**Kick-off: three-axis camera gimbal for small drones**

Builders of small inspection and filming aircraft need a steady picture from a light camera. They fit and repair the unit themselves. We plan for 1,000 a year.

**Camera**
- Mass up to 40 g, centre of mass within 3 mm of the point where the axes meet.
- It has four M1.4 threads, 20.6 mm high by 13 mm fore and aft, in a side face 8.5 mm from its centre of mass.
- Behind that face it is open 7 mm deep for our electronics. It is 25 mm wide and reaches at most 20 mm from the pitch axis.
- Its own video cable, up to 2.4 mm thick, must pass through the unit. No cable may show outside.

**Movement**
- Yaw ±145°, roll ±45°, pitch −110° to +145°, each at 1,500°/s.
- Propeller vibration above 100 Hz must not reach the picture.

**Aircraft**
- Four M2 fixings, 48 × 15 mm, with 20 mm free above them.
- With the axes centred, at most 65 mm long, 60 mm wide and 75 mm high. At most 70 g without camera.
- Supply 7.4 to 26.4 V through an eight-pin plug of 1.0 mm pitch, 1 A a contact. 3 W at 24 V while holding a balanced camera.

**Handling and surroundings**
- A hand pushes the camera's centre with 30 N sideways, lengthwise or vertically, or turns an axis against its end of travel: 1 N·m in yaw, 0.6 in roll, 0.4 in pitch. Nothing may bend or dent.
- Dry air from 5 to 40 °C, with dust at take-off. The horizon must not drift as the air temperature changes.
- A builder must be able to lay in or replace the video cable with hand tools, without taking an axis apart.

# The design

**What the hand and the cable decide**

Flight loads are small. A 40 g camera 3 mm off balance puts 0.04 × 9.81 × 3 = 1.2 mN·m on an axis. The hand is far worse: 30 N at the camera's centre, well below the yaw bearings. The video cable is just as demanding, because it has to pass the middle of every axis. So each joint needs a large bore and bearings that stand a tilting load, in a unit of 70 g.

Geared servos lose at once. A quick micro servo does about 600°/s, and its gear play would show in the picture. I take direct drive: a frameless outer-rotor motor round a hollow shaft on each axis. A slip ring would free the yaw travel, but it would fill the bore that the video cable needs. With ±145° the wires can simply twist.

**Layout**

The axes cross in one point, where the camera's centre of mass goes. A yoke that holds the camera on both sides would relieve the pitch bearings, but a second leg of 13.1 × 4.5 × 35 mm is about 5.6 g of aluminium, plus its bearing, and the camera has threads on one side only. I hold the camera on the left only.

A level roll axis would put the roll motor straight behind the camera. I slope it 20°, down to the front. The middle of the roll housing, 35.8 mm back, then sits 35.8 × sin 20° = 12 mm higher, and the yaw arm is shorter by as much. The controller has to mix roll and yaw to level the horizon.

The controller could sit over the yaw motor, but there the video cable comes out. It goes into a box behind the yaw axis, 30.8 × 28.5 mm and 11 mm high, milled in one with the base.

**One joint, three times**

One link carries a hub with the bearings inside and the stator round it; the next link is the rotor cup, with the shaft. The shaft is stainless, Ø6 with a 4.8 mm bore. It is riveted into the cup's floor, since 1.0 to 1.2 mm of seat is too short for a press fit. A brass nut, M6 × 0.35, takes up the bearing play and carries the encoder's ring magnet. Two Hall sensors on a horseshoe board read it and leave the bore free.

The bearings are 6 × 10 × 3 mm. I let the first stand 1 mm out of the hub, which brings the centres to 6.8 mm apart in yaw, 5.8 in roll and 5.1 in pitch. The lower yaw bearing is 35.1 mm above the camera's centre and takes 30 × 41.9 / 6.8 = 185 N, or 30 × 44.9 / 6.8 = 198 N with that centre 3 mm lower. Its static rating is 218 N. With a yaw hub 1 mm shorter the 198 would be 30 × 43.9 / 5.8 = 227 N, and dent it. With the centre 3 mm further from the bearings, the worst in roll is 30 × 37.6 / 5.8 = 194 N, in pitch 30 × 18.5 / 5.1 = 109 N.

All stops stand 5° past the range. In roll and pitch, a lug on the hub's end runs in an arc groove in the cup. In roll, 0.6 N·m gives 108 N on 0.72 × 1.0 mm, so 150 MPa; in pitch it is 100 MPa. In yaw such a lug would take 171 N at 5.85 mm radius, 1.2 mm below the middle of the lower bearing, and load it with 171 × 8.0 / 6.8 = 201 N before the hand tilts anything. So yaw stops at the cup's rim, where a lug meets another under the base: 1 N·m at 11.9 mm radius is 84 N on 0.8 × 0.9 mm, so 117 MPa. The aluminium yields at about 275.

**Torque**

The yaw stator is Ø19.9 × 4 mm and gives 0.0225 N·m/A; roll and pitch share one of Ø17 × 3 mm with 0.015. At 0.54 A that is 12 and 8 mN·m. In roll the unbalanced arm, about 22 g some 8 mm off the axis, adds 1.7 mN·m to the camera's 1.2, so 2.9 of 8. In yaw some 34 g hang about 15 mm behind the axis. With the aircraft on its side that is 0.034 × 9.81 × 15 = 5.0 mN·m, and with the camera's share 6.2 of 12. With about 25 × 10⁻⁶ kg·m² in yaw, 1,500°/s (26 rad/s) is reached in 25 × 10⁻⁶ × 26 / 0.012 = 0.05 s.

Rated current needs about 6.6 V, so it is there on the lowest supply, but for one motor at a time: each takes 2.8 W, and 0.75 A at 7.4 V is 5.5 W. The short peaks of 25 and 18 mN·m need 16.8 V.

**The way of the wires**

Three leads of eight thin wires pass the yaw shaft: 24 wires of Ø0.4 are 3.0 mm² of its 18.1. The video cable adds 4.5. Each lead ends in two small plugs, because an eight-way plug is 7.0 mm wide. A five-way one is 4.6 × 1.2 mm, 4.75 across its corners, and just passes.

From the yaw shaft the way runs back under the yaw arm, down it, forward through the roll shaft, round the roll arm and through the pitch shaft, with 2.5 mm clear for the video cable. Every corner lies under a screwed cap or cover, so a builder lays the cable in piece by piece. The price is that both arms are open channels.

The inertial sensor sits on a board between the pitch rotor and the camera. A 0.75 W heater keeps it at a steady temperature. At an estimated 60 K/W in flight that is 45 K, enough to hold 45 °C from freezing up.

**Making it**

At 1,000 a year I mill the base, lid, arms and pitch rotor from 6061-T6. A die casting would still need its bores, seats and 0.8 to 1.15 mm cup skirts machined. Milling asks for rounded inside corners, 1.1 to 1.6 mm in most pockets. Round caps, shafts, nuts and the motors' steel rings are turned. The wings, which carry the M2 holes, are laser-cut from 1.5 mm 5052 sheet. The two arm covers are moulded in glass-filled nylon, the four dampers in silicone. Motors, bearings, magnets, plugs and screws are bought.

**Assembly and service**

Shafts are riveted into the cups, then steel rings and magnets are bonded in. The joints close from the camera upward: pitch, roll, yaw, each with its nut run up and thread-locked. The leads come tested on their boards and are threaded toward the box. Then follow the payload board, encoder boards, controller, lid, caps, covers, dampers and wings. To open a joint, I draw out the leads that pass through it, unsolder the motor's leads, lift off the encoder board and undo the nut.

**Check against the brief**

- Size: met, 55.3 × 53 × 66.7 mm with the axes centred; the largest camera makes it 63 × 53 × 75 mm, just the height allowed. In yaw the roll housing swings on a radius of about 41 mm, which the aircraft must leave free.
- Mass: not shown yet, 67 g of 70 by estimate; the first unit must be weighed before release. The pieces add up to about 64 g; leads, solder, glue and the small parts on the boards bring some 3 g more.
- Fixings: met, 48 × 15 mm; the box stands 14.7 mm above the wings.
- Camera room: met. The roll cap is 22.7 mm from the crossing. The camera's far corner sweeps √(20² + 16.5²) = 25.9 mm, under a cover at 28.7. Our electronics stand 5.5 mm deep.
- Travel: met, with stops 5° beyond. Speed: met by calculation in yaw; the run-up in roll and pitch is still to be worked out.
- Supply: met, with intake held to 0.75 A and to 1 A for a second. The 3 W: to be tested.
- Video cable: met, hidden all the way, with 0.1 mm to spare at the bends. A plug on it must be as thin, or be fitted afterwards.
- Stops: met by calculation with the hand on the arm that turns, or, riveted seats aside, on a camera rolled by up to 16°; missed in yaw with the hand on a camera rolled further. All this holds if the hand only twists and doesn't also push aside, with 150 MPa or less at the lugs. Twisted by the camera, 1 N·m in yaw becomes 1 / cos 20° = 1.064 N·m, square to the free roll axis. That puts 1,064 / 5.8 = 183 N on a roll bearing and 1,064 / 5.1 = 209 N on a pitch bearing, of their 218. A pitch hub 2 mm shorter would make a slimmer roll arm, but 1,064 / 3.1 = 343 N. In yaw the stop's 84 N act 0.25 mm below the middle of the upper bearing and load it with 84 × 6.55 / 6.8 = 81 N; the level part of 0.364 N·m adds up to 364 / 6.8 = 54 N, so 135 N. With the camera rolled, the hand must twist harder to put the full 1 N·m on the yaw stop. At 16° it takes 1.064 / cos 16° = 1.107 N·m, which puts 1,107 / 5.1 = 217 N on a pitch bearing. At 45° it takes 1.064 / cos 45° = 1.5 N·m, and that dents the roll and pitch bearings. This miss stays open: roll and pitch need bearings at least 1,505 / 218 = 6.9 mm apart, and yaw 8.3 mm, as the level part of 1.125 N·m can bring its upper one to 81 + 1,125 / 6.8 = 246 N; or the buyer must agree that builders are told to turn yaw by its arm. That answer isn't in yet.
- Hand of 30 N: met by calculation in the bearings and arms, not shown in the riveted seats, to be tested at the dampers. With the camera's centre 3 mm low, the lower yaw bearing holds with 9 % to spare. The yaw arm's open channel has sides and a top of 1.2 mm and then sees about 30 × 38 / (7.0 × 1.2²) = 113 MPa in shear, against roughly 160; with 1 mm it would be 163. Further down the arm its back is 1 mm, but the sides are deeper there and see about 30 × 45 × 1.2 / 12.4 = 131 MPa. The roll arm sees about 30 × 17 × 1.75 / 18 = 50 MPa. The riveted seats and the cup floors round them carry up to 30 × 35.6 = 1,068 N·mm, or 1,107 when a camera rolled by 16° is twisted against yaw's stop, and their stress must be worked out. A side push also pulls on two dampers with about 18 N each, and they may slip out. The gimbal would still not drop: the base's ears span 43 mm over a gap of 27 mm between the wings, and would rest on them. But the picture would shake, so a pull test with 20 N on each damper must show before release that they hold.
- Vibration, dust, running in air of 5 to 40 °C and steady horizon: to be tested. The seams are open by 0.4 to 0.5 mm, in yaw by 1.5 mm, where the stop's lugs need the room; only yaw has a labyrinth.

The yaw bearings are the weakest point. Pushed 20 mm below its centre, the camera loads the lower one with 30 × 61.9 / 6.8 = 273 N, which dents it. A 50 g knock leaves no reserve either. Larger bearings would need larger hubs and motors; I have yet to ask the buyer whether such pushes and knocks count. The yaw arm also passes only 2.5 mm under the front dampers, so a hard landing may make them touch; how far the dampers give is to be worked out before release.

To do next: pull-test the dampers, work out the riveted seats and settle the yaw stop, which all hold up the release.

design.py (build123d, millimetres) builds the pieces and their assembly, and ends with product, the parts list, where each made piece names the folder of its shop programs. Its other words: bodies: what moves as one, the first standing still; joins: how the copies of a body hold; joints: a tree, each at 0 in the pose drawn; stops: copies that meet at the end of a range; cables: drawn only; order: each copy with the way it comes from, and how far; show: about six seconds of the product at work; stands: false if it is held, hung or bolted down; mounted: what a wall, door or bench holds; yearly: how many are made in a year; spec: the ratings, loads, sizes and flows of such a product; drives: what moves each axis; tools: tool points with their payload. Part 1 of 2:

FILE: design.py
"""Three-axis direct-drive gimbal for a camera of up to 40 g."""
import math
from collections import namedtuple

from build123d import *


# The axes cross in one point. Heights count from it; "along" counts backward on the sloping roll axis.
CROSSING = 11.7  # over the lowest ear of the payload plate
ROLL_SLOPE = 20
YAW_RANGE, ROLL_RANGE, PITCH_RANGE = (-145, 145), (-45, 45), (-110, 145)
OVERRUN = 5  # degrees from the end of a range to its stop
WALL = 1
EDGE, TAPER = 0.3, 0.2  # broken edges and lead-ins; on a thin wall a lead-in is as long, but only so deep
BOND = 0.06  # play of a bonded seat and of a cap
WAY = 2.5  # clear for the camera's cable, from the payload board to the yaw cap
CORNER, FINE_CORNER = 1.6, 1.1  # inside corners

# M1.4 micro screws
SCREW_D, SCREW_PITCH, TAP_DRILL, SCREW_CLEAR = 1.4, 0.3, 1.1, 1.6
PAN_D, PAN_H, FLAT_D, SINK_D = 2, 0.5, 2.4, 2.6
STUB_SCREW, SHORT_SCREW, LID_SCREW, SET_SCREW = 2.5, 3, 8, 1.5
ENCODER_SCREW = 2.2  # its tip stays off the winding
COVER_THREAD, COVER_DRILL = 2.7, 3.15
BOSS_D = 2.8

# One joint. Its origin is the end of the stator hub, z runs to the encoder, y to where the leads leave.
BEARING_D, BEARING_OD, BEARING_B, INNER_RING_OD, OUTER_RING_ID = 6, 10, 3, 7, 9  # MR106ZZ, static rating 218 N
BEARING_FLANGE_D, BEARING_FLANGE_T, COUNTERBORE_D = 11.2, 0.6, 11.4  # MF106ZZ: the next link hangs on the second bearing's flange
PROUD = 1  # the first bearing stands out of the hub, which widens the span
BEARING_PLAY, SHAFT_PLAY = 0.02, 0.01  # retaining compound at the outer rings; the inner rings slide
SHAFT_D, SHAFT_BORE, SHAFT_PITCH, SHAFT_THREAD = BEARING_D - SHAFT_PLAY, 4.8, 0.35, 1.8  # M6 x 0.35 for the collar
YAW_HUB, LONG_HUB, SHORT_HUB, WEB, SHOULDER, HUB_FLAT = 8.8, 7.8, 7.1, 1, 0.4, 0.25  # yaw, roll and pitch; the flat clocks the stator
PASSAGE = 4.2  # the camera's cable at both ends of its way
FLANGE_T, FLARE = 0.4, 0.5  # the shaft is riveted: the cup's floor lies between its flange and its flare
FLOOR_TOP, FLOOR, PITCH_FLOOR = -PROUD - FLANGE_T, 1.2, 1
FLOOR_BACK = FLOOR_TOP - FLOOR
STACK_AT, END_TURNS, SLOTS, POLES, TOOTH, SHOE = 0.3, 0.9, 12, 14, 1.2, 0.4
FLUX_T, MAGNET_T, AIR_GAP = 0.8, 0.5, 0.25
MAGNET_WEB = 0.05
Motor = namedtuple("Motor", "bore hub stack yoke pole_gap groove_w under_coils coil_groove")
LARGE_SIZE = Motor(bore=23, hub=13, stack=4, yoke=0.7, pole_gap=1.1, groove_w=0, under_coils=FLOOR_TOP, coil_groove=0)  # yaw, which stops at its rim
SMALL_SIZE = Motor(bore=20.1, hub=11.8, stack=3, yoke=0.6, pole_gap=0.6, groove_w=1.5, under_coils=-0.6, coil_groove=0.2)  # roll and pitch
END_GAP, RIDGE_ID = 0.2, 10.3  # a ridge in the cup, under the hub's wall; the stop groove cuts through it
LUG_AT, LUG_ANGLE, LUG_H, LUG_CLEAR = 270, 12, 1.2, 3.5  # stop lug: the angle between the centres of its round ends, and how far to each side the hub has no lead-in
COLLAR_L, COLLAR_HEX, COLLAR_FLANGE_D, COLLAR_FLANGE_T = 1.2, 8, 8.8, 0.3  # the collar is a nut
RING_ID, RING_OD, RING_T = 7, 8.6, 0.8  # encoder magnet
ENCODER_LIFT, ENCODER_T, ENCODER_ID, ENCODER_OD = 0.5, 0.8, 9.3, 16.4
ENCODER_SLOT, ENCODER_FLAT, ENCODER_NOTCH = 6, 6.8, 1.5
polar = lambda radius, degrees: (radius * math.cos(math.radians(degrees)), radius * math.sin(math.radians(degrees)))
ENCODER_SCREWS = [polar(7.7, angle) for angle in (195, 345)]  # between two coils
LEAD_HOLE, LEAD_HOLE_D, SLEEVE_BORE, SLEEVE_L = polar(7.8, 15), 1.7, 1, 1.1  # for the motor's three leads and its thermistor's two
LEAD_PADS_R, LEAD_PADS_ANGLE = 5.6, 133  # where a joint's lead is soldered to the encoder board
MOTOR_LEAD_D, LEAD_D = 0.9, 1.4  # a lead is eight wires AWG 32, 0.4 over the insulation
FILM_T, FILM_OD, FILM_FROM = 0.1, 14.4, -0.4  # insulates the encoder's solder joints from the web
FOAM_L, FOAM_W, FOAM_T, FOAM_AT = 4, 3, 1.3, 11  # as fitted: it presses the leads against each arm's cover, beside the camera's cable
PLUG_PAD_W, PLUG_PAD_T, PLUG_PAD_AT = 2, 0.6, 4.2  # as fitted: it holds the payload lead before its plug

# Dampers and wings
DAMPER_X, DAMPER_FRONT, DAMPER_REAR = 17.5, -4.5, 39
DAMPERS = [(side * DAMPER_X, y) for side in (1, -1) for y in (DAMPER_FRONT, DAMPER_REAR)]
PLATE_T, EYE_R, DAMPER_GAP = 1.5, 4, 3.7
BALL_D, BALL_END_D, CONE_LAND, CONE_H, CONE_TOP_D = 6.5, 4.4, 0.5, 2.3, 3
NECK_D, EYE_D, DAMPER_BORE, DAMPER_ROOM = 4, 3.6, 2.4, 3.6  # the eyes squeeze the necks
WING_MID, WING_HALF = (DAMPER_FRONT + DAMPER_REAR) / 2, (DAMPER_REAR - DAMPER_FRONT) / 2
WING_TIP, WING_TIP_HALF, WING_ROOT = 9, 11.5, (3.4, 20.3)  # from the dampers' line and the wing's middle
WING_WAIST = (2.5, 11)
CARRIER_HOLES, CARRIER_HOLE_D = [(6.5, -7.5), (6.5, 7.5)], 2.2  # M2, pattern 48 x 15

# Base
TOP, SEAM, DECK_UNDER = 55, 51.3, 44
DECK_TOP = DECK_UNDER + PLATE_T
WING_UNDER = DECK_UNDER - DAMPER_GAP - PLATE_T
BOX_W, BOX_FRONT, BOX_CORNER, LID_CHAMFER, SEAM_GAP = 30.8, 7.3, 1.6, 0.8, 0.2
BOX_L, BOX_SKIN = 28.5, 0.8
BOX_MID = BOX_FRONT + BOX_L / 2
POST_IN = 3  # lid screws from the box's sides
LID_SCREWS = [(i * (BOX_W / 2 - POST_IN), j * (BOX_L / 2 - POST_IN)) for i in (1, -1) for j in (1, -1)]
LID_THREAD, LID_DRILL = 3.2, 3.8
YAW_D, DISC_UNDER, DISC_TOP = 24.6, 42.4, 43.4
SPIGOT_D, SPIGOT_ID, SPIGOT_H = 22.2, 20.2, 2  # dips into the yaw cup as a labyrinth
RIM_LUG_H, RIM_LUG_ANGLE = 1.2, 180 - OVERRUN - (YAW_RANGE[1] - YAW_RANGE[0]) / 2  # yaw's stop: a lug on the cup's rim and one under the disc
NOSE_D, NOSE_W, NOSE_TOP, NOSE_CORNER = 24.4, 19.2, 45.9, 2.5  # the boss over the yaw motor; its front stands 0.1 in
EAR_ROOT = (NOSE_W / 2, 10)  # where a front ear's inner edge aims; its notch is rounded
EAR_SIDE, EAR_BACK = 8, 6  # where the ears leave the box, from its corners
WINDOW_W, WINDOW_D, WINDOW_H, WINDOW_Y, WINDOW_Z = 11, 10, 2.2, 5.6, 45.45  # from the boss into the box
GROMMET_W, GROMMET_L, GROMMET_X = 6.4, 1.5, -LEAD_D / 2  # a slit sleeve that holds the four leads in the window
YAW_CAP_IN, YAW_CAP_T, YAW_CAP_CHAMFER = 0.6, 0.8, 0.45
YAW_CAP_SCREWS, YAW_CAP_THREAD, YAW_CAP_DRILL = [(0, -9.7), (-7.1, 5.5), (7.1, 5.5)], 2.2, 2.7
CAP_SKIN, YAW_CAP_POCKET = 0.5, 10.4  # over the leads

# Controller, from the middle of the box
CONTROLLER_UNDER, CONTROLLER_T, BOARD_PLAY = 49.6, 1, 0.2
CONTROLLER_TOP = CONTROLLER_UNDER + CONTROLLER_T
BRIDGES, BRIDGE_W, BRIDGE_H = [(x, -7) for x in (-8, 0, 8)], 4, 0.9  # QFN-24
PAD_L, PAD_W, PAD_T = 20, 4, 0.8
SH_PITCH, SH_DEEP, SH_H, SH_ROOM = 1, 2.9, 4.25, 0.5  # JST SH top entry
MAIN_SOCKET, FIRMWARE_SOCKET = (-4.1, 10.3), (6.1, 10.3)
LOW_PITCH, LOW_ENDS, LOW_DEEP, LOW_H = 0.8, 2.2, 2.8, 1.75
PLUG_ENDS, PLUG_H, PLUG_IN, PLUG_OUT = 0.6, 1.2, 2.2, 1  # their plugs
POWER_PINS, SIGNAL_PINS = 3, 5  # each lead ends in two plugs, 4.6 wide at most, which pass the shafts
SUPPLY_PINS = 4  # the payload lead's supply plug is wider than a motor's, and fits no motor's socket
SOCKET_ROWS, SIGNAL_X, POWER_X = (-0.4, 7.1), 3.9, 10.8
ROW_SHIFT = (SUPPLY_PINS - POWER_PINS) * LOW_PITCH / 2  # the rear row makes room for the wider socket
LEAD_SOCKETS = {"yaw": (-POWER_X, -SIGNAL_X, SOCKET_ROWS[0]), "roll": (POWER_X, SIGNAL_X, SOCKET_ROWS[0]),
                "pitch": (-POWER_X - ROW_SHIFT, -SIGNAL_X - ROW_SHIFT, SOCKET_ROWS[1]), "payload": (POWER_X, SIGNAL_X - ROW_SHIFT, SOCKET_ROWS[1])}  # x of both sockets, and their row

# Yaw arm
YAW_HUB_END = DISC_TOP - YAW_HUB
YAW_CEILING = YAW_HUB_END + FLOOR_BACK
CUP_UNDER, CUP_TOP = 29.5, 40.9
ARM_W, ARM_WALL, ARM_BLEND, ARM_INSIDE = 13.1, 1.2, 5, 3
ARM_TOP, ARM_OUTSIDE, ARM_ROOT = 34.8, 2.5, 4.2
ROLL_D, ROLL_FRONT, ROLL_RIM, ROLL_FACE, ROLL_BACK = 22.4, 23.3, 31.5, 31.9, 39.7  # along the roll axis
CHANNEL_W, RECESS_FROM = ARM_W - 2 * ARM_WALL, 10.6
RECESS_TO, CHANNEL_FROM, CHANNEL_TO, CHANNEL_END, CHANNEL_CORNER = 23.5, 8, 21.3, 5.3, 4.2  # up the arm from the roll axis
DUCT_FROM, DUCT_STEP, DUCT_TO, DUCT_CORNER = 8.2, 12.5, 24.3, 3.2  # backward from the yaw axis
YAW_COVER_D, COVER_T, COVER_CHAMFER, COVER_PLAY = 23.4, 0.8, 0.5, 0.15
YAW_ROOM_D, YAW_COVER_PITCH = 22, 13.2  # a driver reaches both screws past the payload board
YAW_COVER_SCREWS = [(0, side * YAW_COVER_PITCH / 2) for side in (-1, 1)]

# Roll arm: x across, y along the roll axis
ROLL_HUB_END, PITCH_HUB_END = 28.3, -9.9
PITCH_D, PITCH_BACK, PITCH_FACE, PITCH_RIM = 21.7, -20, -15.5, -15
ELBOW_FROM, ELBOW_INSIDE, ELBOW_ANGLE = 22.3, 2.5, 36.5
TROUGH_W, TROUGH_DIP, TROUGH_STEP, TUNNEL_W, TUNNEL_FROM, TUNNEL_TO, RAMP_FROM = 9.6, 8, 11, 9.2, 24, -7.2, 21.4  # the ramp runs parallel to the elbow's slope
TROUGH_END = TUNNEL_FROM + WAY
ROLL_COVER_MID, ROLL_COVER_PITCH = 17.1, 5
ROLL_COVER_SCREWS = [(0, ROLL_COVER_MID + side * ROLL_COVER_PITCH / 2) for side in (-1, 1)]
GATE_AT, GATE_D = TROUGH_END - WALL, 1.4
ROLL_CAP_D, ROLL_CAP_FLAT, ROLL_CAP_RISE = ROLL_D - 2 * WALL, 18, 0.6
PITCH_CAP_D, PITCH_CAP_FLAT, PITCH_CAP_RISE = PITCH_D - 2 * WALL, 16.5, 1.2
CAP_LAND, CAP_SEAT, CAP_LEDGE, SKIRT_T, CAP_STEP = 0.1, 2.4, 0.35, 0.55, 0.2  # the skirt has a notch for the cables, as wide as the trough
SET_SCREW_AT, SET_HOLE_D, SET_TIP_D = 1.4, 1.2, 0.3  # two set screws hold each round cap by their cones
ROLL_SET_SCREWS, PITCH_SET_SCREWS = (180, 270), (30, 150)  # degrees, in the joint and on the cap, whose notch is at 90

# Pitch rotor and payload board: x up, y backward, z into the pitch motor from the hub's end
PAYLOAD_D, PAYLOAD_BACK, PAYLOAD_FACE, PAYLOAD_BLEND = 22.8, -0.6, -1.4, 0.5
PAYLOAD_BOSSES = [(14.4, FLOOR_TOP - 0.65), (10.4, FLOOR_TOP - PITCH_FLOOR)]  # diameter and face: behind the stop groove, and round the shaft
CAMERA_EARS, CAMERA_EAR_R = [(i * 10.3, j * 6.5) for i in (1, -1) for j in (1, -1)], 1.4  # M1.4 screws pass through them into the camera's housing
POST_PCD, POST_ANGLES, POST_D, POST_END = 19.6, (10, 170, 270), 2.4, -3.9
POSTS = [polar(POST_PCD / 2, angle) for angle in POST_ANGLES]
POST_THREAD, POST_DRILL = 2.3, 2.8
SENSOR_D, SENSOR_T, SENSOR_NOTCH_R = 22.8, 1.2, 1.8
SENSOR_SOCKET_R, SENSOR_SOCKET_ANGLE = 7.9, 225

HEAD = Pos(0, 0, CROSSING)
SLOPE = Rot(ROLL_SLOPE, 0, 0)
YAW_JOINT = Plane.XY.offset(YAW_HUB_END)
ROLL_JOINT = Plane((0, ROLL_HUB_END, 0), x_dir=(-1, 0, 0), z_dir=(0, 1, 0))
PITCH_JOINT = Plane((PITCH_HUB_END, 0, 0), x_dir=(0, 0, 1), z_dir=(-1, 0, 0))
SLOPED_JOINT = Plane(SLOPE * ROLL_JOINT.location)
OVER = Rot(0, 180, 0)
FRONT_CAP = Pos(0, 0, ROLL_FRONT - ROLL_HUB_END) * OVER * Rot(0, 0, 90)  # in the roll joint: its notch faces the tunnel


# ---------------------------------------------------------------- outlines


def corners(sketch, inside=None):
    """The sharp corners of the sketch that is being drawn: all, the inside ones or the outside ones."""
    face, found = sketch.face(), []
    for vertex in face.outer_wire().vertices():
        at = Vector(vertex)
        ways = [e.tangent_at(t) * (1 - 2 * t) for e in face.outer_wire().edges() for t in (0, 1) if (e.position_at(t) - at).length < 1e-5]
        middle = ways[0] + ways[1]
        if middle.length > 0.02 and inside in (None, not face.is_inside(at + middle.normalized() * 0.02)):
            found.append(vertex)
    return found


def tangent(point, centre, radius, side):
    """Where a line from the point touches a circle."""
    away = Vector(point) - Vector(centre)
    touch = Vector(centre) + away.normalized().rotate(Axis.Z, side * math.degrees(math.acos(radius / away.length))) * radius
    return touch.X, touch.Y


def on_slope(along, height):
    """y and z of the point at that height whose distance along the roll axis is given."""
    return (along - height * math.sin(math.radians(ROLL_SLOPE))) / math.cos(math.radians(ROLL_SLOPE)), height


def disc(d):
    with BuildSketch() as sketch:
        Circle(d / 2)
    return sketch.sketch


def strip(width, y0, y1, r0=0, r1=0):
    """A rectangle along y, with its own corner radius at each end."""
    with BuildSketch() as sketch:
        with Locations((0, (y0 + y1) / 2)):
            Rectangle(width, y1 - y0)
        for y, radius in ((y0, r0), (y1, r1)):
            if radius:
                fillet([v for v in sketch.vertices() if abs(v.Y - y) < 1e-6], radius)
    return sketch.sketch


def keyhole(d, length, blend, angle=0):
    """A motor housing and the arm that leaves it along y."""
    with BuildSketch() as sketch:
        Circle(d / 2)
        Rectangle(ARM_W, length, rotation=angle, align=(Align.CENTER, Align.MIN))
        fillet(corners(sketch, inside=True), blend)
    return sketch.sketch


def round_bosses(room, places, radius):
    """A room's floor, less screw bosses that run out to its wall."""
    with BuildSketch() as sketch:
        add(room)
        for x, y in places:
            with Locations((x * 1.5, y * 1.5)):
                SlotCenterToCenter(math.hypot(x, y), BOSS_D, rotation=math.degrees(math.atan2(y, x)), mode=Mode.SUBTRACT)
        offset(amount=-radius)  # in and out again, which rounds the corners
        offset(amount=radius)
    return sketch.sketch


def turned(*points):
    """A solid of revolution about z, from (radius, z) points."""
    with BuildPart() as part:
        with BuildSketch(Plane.XZ):
            Polygon(*points, align=None)
        revolve(axis=Axis.Z)
    return part.part


def ring(inside, outside, length):
    with BuildPart() as part:
        with BuildSketch():
            Circle(outside / 2)
            Circle(inside / 2, mode=Mode.SUBTRACT)
        extrude(amount=length)
    return part.part


def blind_thread(thread, drilled):
    """An M1.4 hole, downward from z = 0, with the drill's point."""
    point = TAP_DRILL / 2 / math.tan(math.radians(70))
    return turned((0, 0), (SCREW_D / 2, 0), (SCREW_D / 2, -thread), (TAP_DRILL / 2, -thread), (TAP_DRILL / 2, -drilled), (0, -drilled - point))


# ---------------------------------------------------------------- features that all joints share


def ridge_od(motor):
    return motor.hub + 0.1


def groove_r(motor):
    return (RIDGE_ID + ridge_od(motor)) / 4


def groove_outline(motor, start, end):
    with BuildSketch() as sketch:
        with BuildLine(mode=Mode.PRIVATE):
            middle = CenterArc((0, 0), groove_r(motor), start, end - start)
        SlotArc(middle, motor.groove_w)
    return sketch.sketch


def seat_outline(motor, play=BOND):
    """The stator's seat, with its flat."""
    with BuildSketch() as sketch:
        Circle((motor.hub - play) / 2)
        add(strip(2 * motor.hub, -motor.hub, (motor.hub - play) / 2 - HUB_FLAT), mode=Mode.INTERSECT)
        fillet(corners(sketch), CORNER)
    return sketch.sketch


def lug_outline(motor):
    """Its ends are as round as the groove's, and bear on their whole width."""
    with BuildSketch() as sketch:
        add(seat_outline(motor))
        Circle(RIDGE_ID / 2, mode=Mode.SUBTRACT)
        add(groove_outline(motor, LUG_AT - LUG_ANGLE / 2, LUG_AT + LUG_ANGLE / 2), mode=Mode.INTERSECT)
    return sketch.sketch


def shoulder_outline(motor):
    return disc(motor.hub + 2 * SHOULDER)


def hub(motor, length):
    """The stator's seat with its lead-in, its shoulder, and in roll and pitch the stop lug on its end."""
    up, shoulder = (0, 0, 1), STACK_AT + motor.stack
    with BuildPart() as part:
        extrude(seat_outline(motor), amount=shoulder, dir=up)
        chamfer(part.edges().group_by(Axis.Z)[0], EDGE)
        extrude(Plane.XY.offset(shoulder) * shoulder_outline(motor), amount=length - shoulder, dir=up)
        if motor.groove_w:
            with BuildSketch():
                add(seat_outline(motor))
                add(strip(2 * LUG_CLEAR, -motor.hub, 0), mode=Mode.INTERSECT)
            extrude(amount=EDGE, dir=up)
            extrude(lug_outline(motor), amount=LUG_H, dir=(0, 0, -1))
    return part.part


def hub_holes(length):
    """The bearings' bore with the counterbore for the flange, the encoder's threads and the hole for the motor's leads."""
    bore, flange, seat = (BEARING_OD + BEARING_PLAY) / 2, COUNTERBORE_D / 2, length - BEARING_FLANGE_T
    with BuildPart() as part:
        add(turned((0, -LUG_H), (bore, -LUG_H), (bore, seat - EDGE), (bore + EDGE, seat), (flange, seat), (flange, length - TAPER), (flange + TAPER, length), (0, length)))
        with BuildSketch(Plane.XY.offset(length - WEB)):
            with Locations(ENCODER_SCREWS):
                Circle(SCREW_D / 2)
            with Locations(LEAD_HOLE):
                Circle(LEAD_HOLE_D / 2)
        extrude(amount=WEB + ENCODER_LIFT)
    return part.part


def encoder_floor(room, posts=()):
    return round_bosses(room, [*ENCODER_SCREWS, *posts], FINE_CORNER)


def encoder_room(room, length, top, posts=()):
    """The pocket behind the web, with the two bosses of the encoder board, and posts that rise to its top."""
    with BuildPart() as part:
        extrude(Plane.XY.offset(length) * encoder_floor(room, posts), amount=ENCODER_LIFT, dir=(0, 0, 1))
        extrude(Plane.XY.offset(length + ENCODER_LIFT) * (round_bosses(room, posts, FINE_CORNER) if posts else room), amount=top - length - ENCODER_LIFT, dir=(0, 0, 1))
    return part.part


def groove_ends(span, lug=LUG_AT):
    """Angles between which the stop groove's middle runs."""
    return lug - span[1] - OVERRUN - LUG_ANGLE / 2, lug - span[0] + OVERRUN + LUG_ANGLE / 2


def step_id(motor):
    """The step that carries the flux ring and the magnets."""
    return motor.bore - 2 * (FLUX_T + MAGNET_T - TAPER)


def coil_outline(motor, inside):
    """A shallow groove for the coils' ends, out to the stator's rim."""
    with BuildSketch() as sketch:
        Circle(stator_radius(motor))
        add(inside, mode=Mode.SUBTRACT)
    return sketch.sketch


def cup_room(motor, rim, groove=None, floor=FLOOR):
    """The inside of a rotor cup: the shaft's seat with its countersink, the ridge with the stop groove if there is one, the coils' groove, and the flux ring's seat."""
    r, seat, back, ridge, step = motor.bore / 2, BEARING_D / 2, FLOOR_TOP - floor, ridge_od(motor) / 2, step_id(motor) / 2
    over_ridge = [(RIDGE_ID / 2, FLOOR_TOP), (RIDGE_ID / 2, -END_GAP), (ridge, -END_GAP), (ridge, motor.under_coils)] if groove else []
    with BuildPart() as part:
        add(turned((0, back), (seat + FLARE, back), (seat, back + FLARE), (seat, FLOOR_TOP), *over_ridge,
                   (step, motor.under_coils), (step, STACK_AT), (r, STACK_AT), (r, rim - EDGE), (r + EDGE, rim), (0, rim)))
        if groove:
            extrude(Plane.XY.offset(FLOOR_TOP) * groove_outline(motor, *groove), amount=-FLOOR_TOP, dir=(0, 0, 1))
        if motor.coil_groove:
            extrude(Plane.XY.offset(motor.under_coils) * coil_outline(motor, disc(ridge_od(motor))), amount=motor.coil_groove, dir=(0, 0, -1))
    return part.part


def radial(angles, r, z):
    """Places round the z axis whose own z points outward."""
    return [Rot(0, 0, angle) * Pos(r, 0, z) * Rot(0, 90, 0) for angle in angles]


def cap_seat(d, angles):
    """A round cap's seat with the threads of its set screws; z = 0 is the housing's face."""
    with BuildPart() as part:
        extrude(disc(d), amount=CAP_SEAT, dir=(0, 0, -1))
        with Locations(radial(angles, (d + WALL) / 2, -SET_SCREW_AT)):
            Cylinder(SCREW_D / 2, 2 * WALL)
    return part.part


# ---------------------------------------------------------------- base


def wing_outline():
    eye = (0, WING_HALF)
    with BuildSketch() as sketch:
        Polygon((WING_WAIST[0], 0), (WING_TIP, 0), (WING_TIP, WING_TIP_HALF), WING_ROOT, eye, tangent(WING_WAIST, eye, EYE_R, -1), WING_WAIST, align=None)
        with Locations(eye):
            Circle(EYE_R)
        mirror(about=Plane.XZ)
        fillet(corners(sketch), CORNER)
    return sketch.sketch


def make_wing():
    with BuildPart() as wing:
        extrude(wing_outline(), amount=PLATE_T, dir=(0, 0, 1))
        with Locations((0, -WING_HALF), (0, WING_HALF)):
            Hole(EYE_D / 2)
        with Locations(CARRIER_HOLES):
            Hole(CARRIER_HOLE_D / 2)
    return wing.part


def damper_bore():
    """The hollow of a damper, open at the flange; z = 0 is the ball's middle."""
    low, half = -DAMPER_GAP / 2 - 2 * PLATE_T, DAMPER_GAP / 3
    with BuildPart() as part:
        with BuildSketch(Plane.XZ):
            with BuildLine():
                Polyline((DAMPER_BORE / 2, half), (DAMPER_BORE / 2, DAMPER_GAP / 2 + PLATE_T), (0, DAMPER_GAP / 2 + PLATE_T), (0, low), (DAMPER_BORE / 2, low), (DAMPER_BORE / 2, -half))
                ThreePointArc((DAMPER_BORE / 2, -half), (DAMPER_ROOM / 2, 0), (DAMPER_BORE / 2, half))
            make_face()
        revolve(axis=Axis.Z)
    return part.part


def make_damper():
    ball, neck, r = DAMPER_GAP / 2, DAMPER_GAP / 2 + PLATE_T, BALL_D / 2
    with BuildPart() as damper:
        with BuildSketch(Plane.XZ):
            with BuildLine():
                Polyline((BALL_END_D / 2, ball), (NECK_D / 2, ball), (NECK_D / 2, neck), (r, neck), (r, neck + CONE_LAND), (CONE_TOP_D / 2, neck + CONE_H), (0, neck + CONE_H),
                         (0, -neck - PLATE_T), (r, -neck - PLATE_T), (r, -neck), (NECK_D / 2, -neck), (NECK_D / 2, -ball), (BALL_END_D / 2, -ball))
                ThreePointArc((BALL_END_D / 2, -ball), (r, 0), (BALL_END_D / 2, ball))
            make_face()
        revolve(axis=Axis.Z)
        add(damper_bore(), mode=Mode.SUBTRACT)
    return damper.part


def box_outline(inset=0):
    """The controller box about its middle, or what lies so far inside it."""
    with BuildSketch() as sketch:
        Rectangle(BOX_W - 2 * inset, BOX_L - 2 * inset)
        if inset:
            fillet(sketch.vertices(), CORNER + WALL + EDGE - inset)
        else:
            chamfer(sketch.vertices(), BOX_CORNER)
            fillet(sketch.vertices(), WALL)
    return sketch.sketch


def post_outlines():
    """The four corner posts that clamp the controller board."""
    with BuildSketch() as sketch:
        with Locations((BOX_W / 2 - POST_IN - BOSS_D / 2, BOX_L / 2 - POST_IN - BOSS_D / 2)):
            RectangleRounded(2 * POST_IN, 2 * POST_IN, BOSS_D / 2, align=(Align.MIN, Align.MIN))
        mirror(about=Plane.XZ)
        mirror(about=Plane.YZ)
    return sketch.sketch


def box_floor():
    with BuildSketch() as sketch:
        add(box_outline(WALL))
        add(post_outlines(), mode=Mode.SUBTRACT)
        fillet(corners(sketch, inside=False), CORNER)
    return sketch.sketch


def nose_outline(inset=0, back=BOX_FRONT):
    """The boss over the yaw motor: the motor's circle between two flats."""
    with BuildSketch() as sketch:
        Circle(NOSE_D / 2 - inset)
        Rectangle(YAW_D, back, align=(Align.CENTER, Align.MIN))
        add(strip(NOSE_W - 2 * inset, -YAW_D, back), mode=Mode.INTERSECT)
        fillet([v for v in corners(sketch) if v.Y < 0], max(NOSE_CORNER - inset, CORNER))
    return sketch.sketch


def deck_outline():
    """The plate under the box, with its four damper ears and the boss."""
    front, rear, back = (DAMPER_X, DAMPER_FRONT), (DAMPER_X, DAMPER_REAR), BOX_FRONT + BOX_L
    side_front, side_rear, end = (BOX_W / 2, BOX_FRONT + EAR_SIDE), (BOX_W / 2, back - EAR_SIDE), (BOX_W / 2 - EAR_BACK, back)
    with BuildSketch() as sketch:
        Polygon((0, EAR_ROOT[1]), EAR_ROOT, tangent(EAR_ROOT, front, EYE_R, 1), front, tangent(side_front, front, EYE_R, -1), side_front,
                side_rear, tangent(side_rear, rear, EYE_R, 1), rear, tangent(end, rear, EYE_R, -1), end, (0, back), align=None)
        with Locations(front, rear):
            Circle(EYE_R)
        mirror(about=Plane.YZ)
        add(nose_outline(back=EAR_ROOT[1]))
        fillet([v for v in corners(sketch) if v.Y < side_front[1] - 1], FINE_CORNER)
        fillet(corners(sketch), ARM_ROOT)
    return sketch.sketch


def rim_lug(inside, angle):
    """One of the two lugs that stop yaw, between the cup's rim and the disc over it."""
    with BuildSketch() as sketch:
        Circle(YAW_D / 2)
        Circle(inside / 2, mode=Mode.SUBTRACT)
        Polygon((0, 0), polar(YAW_D, angle - RIM_LUG_ANGLE / 2), polar(YAW_D, angle + RIM_LUG_ANGLE / 2), align=None, mode=Mode.INTERSECT)
    return sketch.sketch


def make_base():
    up, middle = (0, 0, 1), Pos(0, BOX_MID)
    with BuildPart() as base:
        extrude(Plane.XY.offset(DECK_UNDER) * deck_outline(), amount=PLATE_T, dir=up)
        extrude(Plane.XY.offset(DECK_UNDER) * middle * box_outline(), amount=SEAM - DECK_UNDER, dir=up)
        extrude(Plane.XY.offset(DISC_TOP) * nose_outline(), amount=NOSE_TOP - DISC_TOP, dir=up)
        with BuildSketch(Plane.XY.offset(DISC_TOP)):
            add(deck_outline())
            Circle(YAW_D / 2, mode=Mode.INTERSECT)
        extrude(amount=DECK_UNDER - DISC_TOP, dir=up)
        extrude(Plane.XY.offset(DISC_UNDER) * disc(YAW_D), amount=DISC_TOP - DISC_UNDER, dir=up)
        add(Pos(0, 0, DISC_UNDER - SPIGOT_H) * ring(SPIGOT_ID, SPIGOT_D, SPIGOT_H))
        extrude(Plane.XY.offset(DISC_UNDER) * rim_lug(SPIGOT_D - WALL, 90), amount=RIM_LUG_H, dir=(0, 0, -1))
        add(YAW_JOINT * hub(LARGE_SIZE, YAW_HUB))
        # the box
        extrude(Plane.XY.offset(DECK_UNDER + BOX_SKIN) * middle * box_floor(), amount=SEAM, dir=up, mode=Mode.SUBTRACT)
        extrude(Plane.XY.offset(CONTROLLER_UNDER) * middle * box_outline(WALL), amount=SEAM, dir=up, mode=Mode.SUBTRACT)
        with Locations([(x, y + BOX_MID, CONTROLLER_UNDER) for x, y in LID_SCREWS]):
            add(blind_thread(LID_THREAD, LID_DRILL), mode=Mode.SUBTRACT)
        # the yaw encoder's room, and its window into the box
        add(YAW_JOINT * encoder_room(nose_outline(WALL), YAW_HUB, NOSE_TOP - YAW_HUB_END, YAW_CAP_SCREWS), mode=Mode.SUBTRACT)
        add(YAW_JOINT * hub_holes(YAW_HUB), mode=Mode.SUBTRACT)
        with Locations([(x, y, NOSE_TOP) for x, y in YAW_CAP_SCREWS]):
            add(blind_thread(YAW_CAP_THREAD, YAW_CAP_DRILL), mode=Mode.SUBTRACT)
        with BuildSketch(Plane.XY.offset(WINDOW_Z - WINDOW_H / 2)):
            with Locations((0, WINDOW_Y)):
                SlotOverall(WINDOW_W, WINDOW_D)
        extrude(amount=WINDOW_H, mode=Mode.SUBTRACT)
        with Locations([(x, y, DECK_TOP) for x, y in DAMPERS]):
            Hole(EYE_D / 2, PLATE_T)
    return base.part


def lid_pegs():
    """The ends of the lid's posts, which reach into the box and clamp the controller board."""
    with BuildSketch() as sketch:
        with Locations(LID_SCREWS):
            Circle(BOSS_D / 2)
    return sketch.sketch


def plinth_outline():
    with BuildSketch() as sketch:
        with Locations(BRIDGES[1]):
            RectangleRounded(PAD_L, PAD_W, WALL)
    return sketch.sketch


def socket_window(at, pins):
    with BuildSketch() as sketch:
        with Locations(at):
            RectangleRounded((pins + 2) * SH_PITCH + 2 * SH_ROOM, SH_DEEP + 2 * SH_ROOM, FINE_CORNER)
    return sketch.sketch


def make_lid():
    """z = 0 is the top."""
    down, rim = (0, 0, -1), TOP - SEAM - SEAM_GAP
    with BuildPart() as lid:
        extrude(box_outline(), amount=rim, dir=down)
        chamfer(lid.edges().group_by(Axis.Z)[-1], LID_CHAMFER)
        extrude(Plane.XY.offset(-BOX_SKIN) * box_floor(), amount=rim, dir=down, mode=Mode.SUBTRACT)
        extrude(Plane.XY.offset(-rim) * lid_pegs(), amount=TOP - CONTROLLER_TOP - rim, dir=down)
        extrude(plinth_outline(), amount=TOP - CONTROLLER_TOP - BRIDGE_H - PAD_T, dir=down)
        extrude(socket_window(MAIN_SOCKET, 8), amount=BOX_SKIN, dir=down, mode=Mode.SUBTRACT)
        extrude(socket_window(FIRMWARE_SOCKET, 4), amount=BOX_SKIN, dir=down, mode=Mode.SUBTRACT)
        with Locations(LID_SCREWS):
            CounterSinkHole(SCREW_CLEAR / 2, SINK_D / 2, counter_sink_angle=90)
    return lid.part


def yaw_cap_outlines():
    """The cap's edge, and the pocket over the leads, which runs out at the back."""
    return nose_outline(YAW_CAP_IN, BOX_FRONT - COVER_PLAY), strip(YAW_CAP_POCKET, -YAW_CAP_POCKET / 2, NOSE_W / 2, CHANNEL_CORNER, CORNER)


def make_yaw_cap():
    edge, pocket = yaw_cap_outlines()
    with BuildPart() as cap:
        extrude(edge, amount=YAW_CAP_T, dir=(0, 0, 1))
        chamfer(cap.edges().group_by(Axis.Z)[-1].sort_by(Axis.Y)[:-1], YAW_CAP_CHAMFER)
        extrude(pocket, amount=YAW_CAP_T - CAP_SKIN, dir=(0, 0, 1), mode=Mode.SUBTRACT)
        Hole(PASSAGE / 2)  # for the camera's cable
        with Locations([(x, y, YAW_CAP_T) for x, y in YAW_CAP_SCREWS]):
            CounterSinkHole(SCREW_CLEAR / 2, SINK_D / 2, counter_sink_angle=90)
    return cap.part


# ---------------------------------------------------------------- yaw arm


def inside_bend(along, height, radius):
    """The wedge that rounds the corner between the arm's underside and its front face, seen from the side."""
    corner = on_slope(along, height)
    with BuildSketch() as sketch:
        Polygon(corner, (-YAW_D, height), (-YAW_D, 0), on_slope(along, 0), align=None)
        fillet(sketch.vertices().sort_by_distance(corner)[0], radius)
    return sketch.sketch


def yaw_room():
    """The front boss runs out to the wall; the leads pass on the left of the rear one, the camera's cable on its right."""
    front, rear = YAW_COVER_SCREWS
    with BuildSketch() as sketch:
        add(round_bosses(disc(YAW_ROOM_D), [front], CORNER))
        with Locations(rear):
            Circle(BOSS_D / 2, mode=Mode.SUBTRACT)
    return sketch.sketch


def ducts():
    """The cable way under the arm: out of the cup, and its deeper part."""
    return strip(CHANNEL_W, DUCT_FROM, DUCT_TO, DUCT_CORNER, DUCT_CORNER), strip(CHANNEL_W, DUCT_STEP, DUCT_TO, DUCT_CORNER, DUCT_CORNER)


def channels():
    """The cable way down the arm: the cover's recess, and the channel behind it."""
    return strip(CHANNEL_W, RECESS_FROM, RECESS_TO, CORNER, DUCT_CORNER), strip(CHANNEL_W, CHANNEL_FROM, CHANNEL_TO, CHANNEL_END, CHANNEL_CORNER)


def make_yaw_arm():
    up, back, reach = (0, 0, 1), SLOPED_JOINT.z_dir, ROLL_BACK
    at = lambda along: SLOPED_JOINT.offset(along - ROLL_HUB_END)
    with BuildPart() as beam:
        extrude(Plane.XY.offset(CUP_UNDER) * keyhole(YAW_D, on_slope(ROLL_FACE, CUP_UNDER)[0] + WALL, ARM_ROOT), amount=ARM_TOP - CUP_UNDER, dir=up)
        chamfer(beam.edges().group_by(Axis.Z)[0], EDGE)
    with BuildPart() as leg:
        extrude(at(ROLL_FACE) * keyhole(ROLL_D, reach, ARM_BLEND), amount=ROLL_BACK - ROLL_FACE, dir=back)
        chamfer([e for f in leg.faces().filter_by(Axis((0, 0, 0), back)) for e in f.edges()], EDGE)
    with BuildPart() as arm:
        add([beam.part, leg.part])
        with BuildSketch(Plane.YZ):  # the elbow, round inside
            Polygon(on_slope(ROLL_FACE - ARM_INSIDE, ARM_TOP), on_slope(ROLL_FACE - ARM_INSIDE, CUP_UNDER - ARM_INSIDE), on_slope(ROLL_FACE + WALL, CUP_UNDER - ARM_INSIDE),
                    on_slope(ROLL_FACE + WALL, ARM_TOP), align=None)
            add(inside_bend(ROLL_FACE, CUP_UNDER, ARM_INSIDE), mode=Mode.SUBTRACT)
        extrude(amount=ARM_W / 2, both=True)
        with BuildSketch(Plane.YZ):  # and outside
            corner = on_slope(ROLL_BACK, ARM_TOP)
            Polygon((-YAW_D, -ROLL_D), on_slope(ROLL_BACK, -ROLL_D), corner, (-YAW_D, ARM_TOP), align=None)
            fillet(vertices().sort_by_distance(corner)[0], ARM_OUTSIDE)
        extrude(amount=YAW_D, both=True, mode=Mode.INTERSECT)
        # the yaw cup
        extrude(Plane.XY.offset(ARM_TOP) * disc(YAW_D), amount=CUP_TOP - ARM_TOP, dir=up)
        add(YAW_JOINT * cup_room(LARGE_SIZE, CUP_TOP - YAW_HUB_END), mode=Mode.SUBTRACT)
        extrude(Plane.XY.offset(CUP_TOP - EDGE) * rim_lug(LARGE_SIZE.bore, 270), amount=EDGE + RIM_LUG_H, dir=up)
        extrude(Plane.XY.offset(YAW_CEILING) * yaw_room(), amount=ARM_TOP - CUP_UNDER, dir=(0, 0, -1), mode=Mode.SUBTRACT)
        with Locations([Location((x, y, CUP_UNDER), (180, 0, 0)) for x, y in YAW_COVER_SCREWS]):
            add(blind_thread(COVER_THREAD, COVER_DRILL), mode=Mode.SUBTRACT)
        # the roll stator's housing
        extrude(at(ROLL_FACE) * disc(ROLL_CAP_D), amount=ROLL_HUB_END + LONG_HUB - WEB - ROLL_FACE, dir=back, mode=Mode.SUBTRACT)
        add(SLOPED_JOINT * hub(SMALL_SIZE, LONG_HUB))
        add(SLOPED_JOINT * encoder_room(disc(ROLL_CAP_D - 2 * CAP_LEDGE), LONG_HUB, ROLL_BACK - ROLL_HUB_END), mode=Mode.SUBTRACT)
        add(at(ROLL_BACK) * cap_seat(ROLL_CAP_D, ROLL_SET_SCREWS), mode=Mode.SUBTRACT)
        add(SLOPED_JOINT * hub_holes(LONG_HUB), mode=Mode.SUBTRACT)
        # the cable way
        for outline, ceiling in zip(ducts(), (YAW_CEILING, ARM_TOP - ARM_WALL)):
            extrude(Plane.XY.offset(ceiling) * outline, amount=ceiling - CUP_UNDER + ARM_INSIDE, dir=(0, 0, -1), mode=Mode.SUBTRACT)
        for outline, floor in zip(channels(), (ROLL_FACE + COVER_T, ROLL_BACK - WALL)):
            extrude(at(floor) * outline, amount=floor - ROLL_FRONT, dir=-back, mode=Mode.SUBTRACT)
    return arm.part


def make_yaw_arm_cover():
    width, under = CHANNEL_W - 2 * COVER_PLAY, CUP_UNDER - COVER_T
    with BuildPart() as cover:
        with BuildSketch(Plane.YZ):
            add(inside_bend(ROLL_FACE + COVER_T, CUP_UNDER, ARM_INSIDE + COVER_T / 2))
            add(inside_bend(ROLL_FACE, under, ARM_INSIDE - COVER_T / 2), mode=Mode.SUBTRACT)
        extrude(amount=width / 2, both=True)
        with BuildSketch(SLOPED_JOINT):  # the tail ends round the roll rotor
            add(strip(width, RECESS_FROM + COVER_PLAY, CUP_UNDER, CORNER))
            Circle(ROLL_D / 2 + EDGE / 2, mode=Mode.SUBTRACT)
        extrude(amount=ROLL_BACK, both=True, mode=Mode.INTERSECT)
        r = YAW_COVER_D / 2
        add(turned((0, under), (r - 2 * COVER_CHAMFER, under), (r, under + COVER_CHAMFER), (r, CUP_UNDER), (0, CUP_UNDER)))
        with Locations([Location((x, y, under), (180, 0, 0)) for x, y in YAW_COVER_SCREWS]):
            CounterSinkHole(SCREW_CLEAR / 2, SINK_D / 2, COVER_T, counter_sink_angle=90)
    return cover.part


# ---------------------------------------------------------------- roll arm


def elbow_outline(inset=0):
    """All that lies inside the roll arm's outer faces, seen from above."""
    slant = math.radians(ELBOW_ANGLE)
    x, y = PITCH_BACK + inset, ELBOW_FROM - inset * math.tan(slant / 2)
    with BuildSketch() as sketch:
        Polygon((x, -PITCH_D), (ROLL_D, -PITCH_D), (ROLL_D, y + ROLL_D), (x + ROLL_D * math.tan(slant), y + ROLL_D), (x, y), align=None)
    return sketch.sketch


def troughs():
    """The cable way in the roll arm, with the x of each floor: it steps down past the pitch motor."""
    return [(strip(TROUGH_W, start, TROUGH_END, FINE_CORNER, FINE_CORNER), floor)
            for start, floor in ((ENCODER_FLAT, PITCH_HUB_END - SHORT_HUB), (TROUGH_DIP, PITCH_BACK + COVER_T + WAY), (TROUGH_STEP, PITCH_FACE - WALL))]


def tunnel_outline():
    with BuildSketch() as sketch:
        with Locations((0, TUNNEL_FROM + WAY / 2)):
            SlotOverall(TUNNEL_W, WAY)
    return sketch.sketch


def ramp(y):
    """The x of the trough's floor, where it leads down to the tunnel."""
    return PITCH_FACE - WALL + (y - RAMP_FROM) * math.tan(math.radians(ELBOW_ANGLE))


def across(x):
    return PITCH_JOINT.offset(PITCH_HUB_END - x)


def roll_arm_way():
    """The trough, the ramp and the tunnel."""
    with BuildPart() as part:
        for outline, floor in reversed(troughs()):
            extrude(across(floor) * outline, amount=floor - PITCH_BACK + WALL, dir=(-1, 0, 0))
        extrude(across(TUNNEL_TO) * tunnel_outline(), amount=TUNNEL_TO - PITCH_BACK, dir=(-1, 0, 0))
        slope = Vector(0, -1).rotate(Axis.Z, -ELBOW_ANGLE)
        extrude(across(ramp(TUNNEL_FROM)) * tunnel_outline(), amount=(RAMP_FROM - TUNNEL_FROM) / slope.Y + EDGE, dir=slope)
        with BuildSketch():
            Polygon(*((ramp(at), y + WAY / 2) for at, y in ((RAMP_FROM, RAMP_FROM), (TUNNEL_FROM, TUNNEL_FROM), (RAMP_FROM, TUNNEL_FROM))), align=None)
        extrude(amount=TUNNEL_W / 2, both=True)
    return part.part


def cover_bosses():
    with BuildSketch() as sketch:
        with Locations(ROLL_COVER_SCREWS):
            Circle(BOSS_D / 2)
    return sketch.sketch


def make_roll_arm():
    back, out = (0, 1, 0), (-1, 0, 0)
    along = lambda y: ROLL_JOINT.offset(y - ROLL_HUB_END)
    with BuildPart() as root:
        extrude(along(ROLL_FRONT) * keyhole(ROLL_D, -PITCH_BACK - WALL, ARM_BLEND, -90), amount=ROLL_RIM - ROLL_FRONT, dir=back)
        chamfer(root.edges().group_by(Axis.Y)[0], EDGE)
    with BuildPart() as leg:
        extrude(across(PITCH_FACE) * keyhole(PITCH_D, ROLL_RIM, ARM_BLEND), amount=PITCH_FACE - PITCH_BACK, dir=out)
        chamfer(leg.edges().group_by(Axis.X)[0], EDGE)
    with BuildPart() as arm:
        add([root.part, leg.part])
        with BuildSketch():  # the elbow, round inside
            with Locations((PITCH_FACE + ELBOW_INSIDE, ROLL_FRONT - ELBOW_INSIDE)):
                Rectangle(ELBOW_INSIDE + WALL, ELBOW_INSIDE + WALL, align=(Align.MAX, Align.MIN))
                Circle(ELBOW_INSIDE, mode=Mode.SUBTRACT)
        extrude(amount=ARM_W / 2, both=True)
        extrude(elbow_outline(), amount=ROLL_D, both=True, mode=Mode.INTERSECT)
        # the roll cup
        add(ROLL_JOINT * cup_room(SMALL_SIZE, ROLL_RIM - ROLL_HUB_END, groove_ends(ROLL_RANGE)), mode=Mode.SUBTRACT)
        add(ROLL_JOINT * FRONT_CAP * cap_seat(ROLL_CAP_D, ROLL_SET_SCREWS), mode=Mode.SUBTRACT)
        # the pitch stator's housing
        extrude(across(PITCH_FACE) * disc(PITCH_CAP_D), amount=SHORT_HUB - WEB - PITCH_HUB_END + PITCH_FACE, dir=out, mode=Mode.SUBTRACT)
        add(PITCH_JOINT * hub(SMALL_SIZE, SHORT_HUB))
        add(PITCH_JOINT * encoder_room(disc(PITCH_CAP_D - 2 * CAP_LEDGE), SHORT_HUB, PITCH_HUB_END - PITCH_BACK), mode=Mode.SUBTRACT)
        add(across(PITCH_BACK) * cap_seat(PITCH_CAP_D, PITCH_SET_SCREWS), mode=Mode.SUBTRACT)
        add(PITCH_JOINT * hub_holes(SHORT_HUB), mode=Mode.SUBTRACT)
        # the cable way, with the cover's two bosses
        add(roll_arm_way(), mode=Mode.SUBTRACT)
        extrude(across(PITCH_FACE) * cover_bosses(), amount=PITCH_FACE - PITCH_BACK - COVER_T, dir=out)
        with Locations(across(PITCH_BACK + COVER_T)):
            with Locations(ROLL_COVER_SCREWS):
                add(blind_thread(COVER_THREAD, COVER_DRILL), mode=Mode.SUBTRACT)
    return arm.part


def make_roll_arm_cover():
    with BuildPart() as cover:
        with BuildSketch(PITCH_JOINT):
            add(strip(TROUGH_W - 2 * COVER_PLAY, 0, TROUGH_END - COVER_PLAY, r1=FINE_CORNER))
            Circle(PITCH_CAP_D / 2 + COVER_PLAY, mode=Mode.SUBTRACT)
        extrude(amount=PITCH_HUB_END - PITCH_BACK)
        extrude(elbow_outline(COVER_T), amount=ARM_W, both=True, mode=Mode.SUBTRACT)
        with BuildSketch(Plane.YZ.offset(cover.part.bounding_box().max.X)):  # the gate's pad, on the back of the tail
            with Locations((GATE_AT, 0)):
                Circle(GATE_D / 2)
        extrude(amount=-2 * COVER_T)
        extrude(elbow_outline(), amount=ARM_W, both=True, mode=Mode.INTERSECT)
        with Locations(PITCH_JOINT.offset(PITCH_HUB_END - PITCH_BACK)):
            with Locations(ROLL_COVER_SCREWS):
                CounterSinkHole(SCREW_CLEAR / 2, SINK_D / 2, COVER_T, counter_sink_angle=90)
    return cover.part


def cap_profile(d, flat, rise):
    """A round end cap; z = 0 is its housing's face."""
    r, hollow, inside = (d - BOND) / 2, (flat - CAP_SKIN) / 2, rise - CAP_SKIN
    return [(0, rise), (flat / 2, rise), (r, CAP_LAND), (r, EDGE - CAP_SEAT), (r - TAPER, -CAP_SEAT), (r - SKIRT_T, -CAP_SEAT), (r - SKIRT_T, -CAP_STEP), (hollow, -CAP_STEP), (hollow, inside), (0, inside)]


def round_cap(d, flat, rise, angles):
    with BuildPart() as cap:
        add(turned(*cap_profile(d, flat, rise)))
        extrude(Plane.XY.offset(-CAP_STEP) * strip(TROUGH_W, 0, d), amount=CAP_SEAT, dir=(0, 0, -1), mode=Mode.SUBTRACT)
        with Locations(radial(angles, d / 2, -SET_SCREW_AT)):
            Hole(SET_HOLE_D / 2, WALL)
    return cap.part


def make_roll_cap():
    return round_cap(ROLL_CAP_D, ROLL_CAP_FLAT, ROLL_CAP_RISE, ROLL_SET_SCREWS)


def make_pitch_cap():
    return round_cap(PITCH_CAP_D, PITCH_CAP_FLAT, PITCH_CAP_RISE, PITCH_SET_SCREWS)


# ---------------------------------------------------------------- pitch rotor


def payload_outline():
    with BuildSketch() as sketch:
        Circle(PAYLOAD_D / 2)
        with Locations(CAMERA_EARS):
            Circle(CAMERA_EAR_R)
        fillet(corners(sketch), CORNER)
    return sketch.sketch


def payload_posts():
    with BuildSketch() as sketch:
        with Locations(POSTS):
            Circle(POST_D / 2)
    return sketch.sketch


def make_pitch_rotor():
    down, rim = (0, 0, -1), PITCH_HUB_END - PITCH_RIM
    with BuildPart() as rotor:
        extrude(Plane.XY.offset(rim) * disc(PITCH_D), amount=rim - PAYLOAD_BACK, dir=down)
        extrude(Plane.XY.offset(PAYLOAD_BACK) * payload_outline(), amount=PAYLOAD_BACK - PAYLOAD_FACE, dir=down)
        fillet(rotor.edges().filter_by_position(Axis.Z, PAYLOAD_BACK - 0.01, PAYLOAD_BACK + 0.01).sort_by(SortBy.LENGTH)[-1], PAYLOAD_BLEND)
        for d, face in PAYLOAD_BOSSES:
            extrude(Plane.XY.offset(PAYLOAD_FACE) * disc(d), amount=PAYLOAD_FACE - face, dir=down)
        extrude(Plane.XY.offset(PAYLOAD_FACE) * payload_posts(), amount=PAYLOAD_FACE - POST_END, dir=down)
        add(cup_room(SMALL_SIZE, rim, groove_ends(PITCH_RANGE, LUG_AT - ROLL_SLOPE), PITCH_FLOOR), mode=Mode.SUBTRACT)
        with Locations([Location((x, y, POST_END), (180, 0, 0)) for x, y in POSTS]):
            add(blind_thread(POST_THREAD, POST_DRILL), mode=Mode.SUBTRACT)
        with Locations(CAMERA_EARS):
            Hole(SCREW_CLEAR / 2, -FLOOR_BACK)
    return rotor.part

# ---------------------------------------------------------------- turned pieces of the joints


def shaft_profile(length):
    """From the flange over the bearings' seat and the thread, and into the passage."""
    flange, r, bore, end = INNER_RING_OD / 2, SHAFT_D / 2, SHAFT_BORE / 2, length + COLLAR_L
    return [(flange, FLOOR_TOP), (flange, -PROUD), (r, -PROUD), (r, end - EDGE), (r - TAPER, end), (bore + EDGE, end), (bore, end - EDGE)]


def shaft(length, floor):
    """As riveted: the flare is also a smooth mouth for the leads."""
    seat, bore, back = BEARING_D / 2, SHAFT_BORE / 2, FLOOR_TOP - floor
    return turned(*shaft_profile(length), (bore, back + FLARE), (bore + FLARE, back), (seat + FLARE, back), (seat, back + FLARE), (seat, FLOOR_TOP))


def make_yaw_shaft():
    return shaft(YAW_HUB, FLOOR)


def make_long_shaft():
    return shaft(LONG_HUB, FLOOR)


def make_short_shaft():
    return shaft(SHORT_HUB, PITCH_FLOOR)


def spacer_sizes(length):
    return OUTER_RING_ID, BEARING_OD - 0.1, length + PROUD - 2 * BEARING_B


def make_yaw_spacer():
    return ring(*spacer_sizes(YAW_HUB))


def make_long_spacer():
    return ring(*spacer_sizes(LONG_HUB))


def make_short_spacer():
    return ring(*spacer_sizes(SHORT_HUB))


def collar_profile():
    r, flange = (RING_ID - BOND) / 2, COLLAR_L - COLLAR_FLANGE_T
    return [(r - EDGE / 3, 0), (r, EDGE), (r, flange), (COLLAR_FLANGE_D / 2, flange), (COLLAR_FLANGE_D / 2, COLLAR_L)]


def make_collar():
    """A nut from hexagon bar, with its corners turned off."""
    with BuildPart() as nut:
        add(turned((BEARING_D / 2, 0), *collar_profile(), (BEARING_D / 2, COLLAR_L)))
        with BuildSketch():
            RegularPolygon(COLLAR_HEX / 2, 6, major_radius=False)
        extrude(amount=COLLAR_L, mode=Mode.INTERSECT)
    return nut.part


def flux_sizes(motor):
    return motor.bore - 2 * FLUX_T, motor.bore - BOND, motor.stack


def flux_ring(motor):
    """With a lead-in for the magnets."""
    inside, outside, width = flux_sizes(motor)
    return turned((inside / 2, 0), (outside / 2, 0), (outside / 2, width), (inside / 2 + TAPER, width), (inside / 2, width - EDGE))


def make_large_flux_ring():
    return flux_ring(LARGE_SIZE)


def make_small_flux_ring():
    return flux_ring(SMALL_SIZE)


# ---------------------------------------------------------------- circuit boards


def encoder_outline():
    """A horseshoe, open toward the leads, with notches for its screws, the motor's leads and the yaw cap's bosses."""
    with BuildSketch() as sketch:
        Circle(ENCODER_OD / 2)
        Circle(ENCODER_ID / 2, mode=Mode.SUBTRACT)
        Rectangle(ENCODER_SLOT, ENCODER_OD, align=(Align.CENTER, Align.MIN), mode=Mode.SUBTRACT)
        add(strip(2 * ENCODER_OD, -ENCODER_OD, ENCODER_FLAT), mode=Mode.INTERSECT)
        for x, y in (*ENCODER_SCREWS, LEAD_HOLE):
            with Locations((x * 1.5, y * 1.5)):
                SlotCenterToCenter(math.hypot(x, y), ENCODER_NOTCH, rotation=math.degrees(math.atan2(y, x)), mode=Mode.SUBTRACT)
        with Locations(YAW_CAP_SCREWS[1:]):
            Circle(BOSS_D / 2 + BOARD_PLAY, mode=Mode.SUBTRACT)
    return sketch.sketch


def film_outline():
    with BuildSketch() as sketch:
        Circle(FILM_OD / 2)
        Circle(ENCODER_ID / 2 + EDGE / 3, mode=Mode.SUBTRACT)
        add(strip(2 * FILM_OD, FILM_FROM, ENCODER_FLAT), mode=Mode.INTERSECT)
    return sketch.sketch


def make_insulating_film():
    with BuildPart() as film:
        extrude(film_outline(), amount=FILM_T, dir=(0, 0, 1))
    return film.part


def sensor_outline():
    with BuildSketch() as sketch:
        Circle(SENSOR_D / 2)
        with Locations(CAMERA_EARS):
            Circle(SENSOR_NOTCH_R, mode=Mode.SUBTRACT)
        Circle(PASSAGE / 2, mode=Mode.SUBTRACT)
    return sketch.sketch


def board(outline, thickness, screws):
    with BuildPart() as part:
        extrude(outline, amount=thickness, dir=(0, 0, 1))
        with Locations(screws):
            Hole(SCREW_CLEAR / 2)
    return part.part


def make_controller_board():
    return board(box_outline(WALL + BOARD_PLAY), CONTROLLER_T, LID_SCREWS)


def make_encoder_board():
    with BuildPart() as part:
        extrude(encoder_outline(), amount=ENCODER_T, dir=(0, 0, 1))
    return part.part


def make_payload_board():
    return board(sensor_outline(), SENSOR_T, POSTS)


# ---------------------------------------------------------------- bought parts


def stator_radius(motor):
    return motor.bore / 2 - FLUX_T - MAGNET_T - AIR_GAP


def stator(motor):
    r = stator_radius(motor)
    with BuildPart() as part:
        with BuildSketch():
            Circle(r)
            Circle(r - SHOE, mode=Mode.SUBTRACT)
            with PolarLocations(r, SLOTS, 180 / SLOTS):
                Rectangle(2, 0.8, mode=Mode.SUBTRACT)
            with PolarLocations((r - SHOE / 2) / 2, SLOTS):
                Rectangle(r - SHOE / 2, TOOTH)
            Circle(motor.hub / 2 + motor.yoke)
            add(seat_outline(motor, 0), mode=Mode.SUBTRACT)
        extrude(amount=motor.stack)
    return part.part


def winding(motor):
    inner, outer = motor.hub / 2 + motor.yoke + 0.05, stator_radius(motor) - SHOE - 0.2
    with BuildPart() as coil:
        with BuildSketch(Plane.YZ.offset(inner)):
            with Locations((0, motor.stack / 2)):
                RectangleRounded(TOOTH + 1.7, motor.stack + 2 * END_TURNS, END_TURNS)
                Rectangle(TOOTH, motor.stack, mode=Mode.SUBTRACT)
        extrude(amount=outer - inner)
    with BuildPart() as part:
        with PolarLocations(0, SLOTS):
            add(coil.part)
        with Locations((0, 0, motor.stack + 0.15)):
            add(ring(2 * inner + 0.5, 2 * inner + 1.2, 0.35))  # the wires from coil to coil
    return part.part


def magnet_ring(motor):
    outside = motor.bore - 2 * FLUX_T - BOND
    with BuildPart() as part:
        add(ring(motor.bore - 2 * FLUX_T - 2 * MAGNET_T, outside, motor.stack))
        with PolarLocations(outside / 2 - MAGNET_WEB - MAGNET_T / 2, POLES):
            Box(MAGNET_T, motor.pole_gap, 3 * motor.stack, mode=Mode.SUBTRACT)  # between the poles
    return part.part


def make_bearing_inner_ring():
    r, race, b = BEARING_D / 2, INNER_RING_OD / 2, BEARING_B
    return turned((r + 0.1, 0), (race, 0), (race, b), (r + 0.1, b), (r, b - 0.1), (r, 0.1))


def bearing_outer_ring(flanged):
    r, race, shield, b = BEARING_OD / 2, OUTER_RING_ID / 2, INNER_RING_OD / 2 + 0.05, BEARING_B
    top = [(r, b - BEARING_FLANGE_T), (BEARING_FLANGE_D / 2, b - BEARING_FLANGE_T), (BEARING_FLANGE_D / 2, b)] if flanged else [(r, b - 0.1), (r - 0.1, b)]
    return turned((race, 0), (r - 0.1, 0), (r, 0.1), *top, (race, b), (race, b - 0.15), (shield, b - 0.15), (shield, 0.15), (race, 0.15))
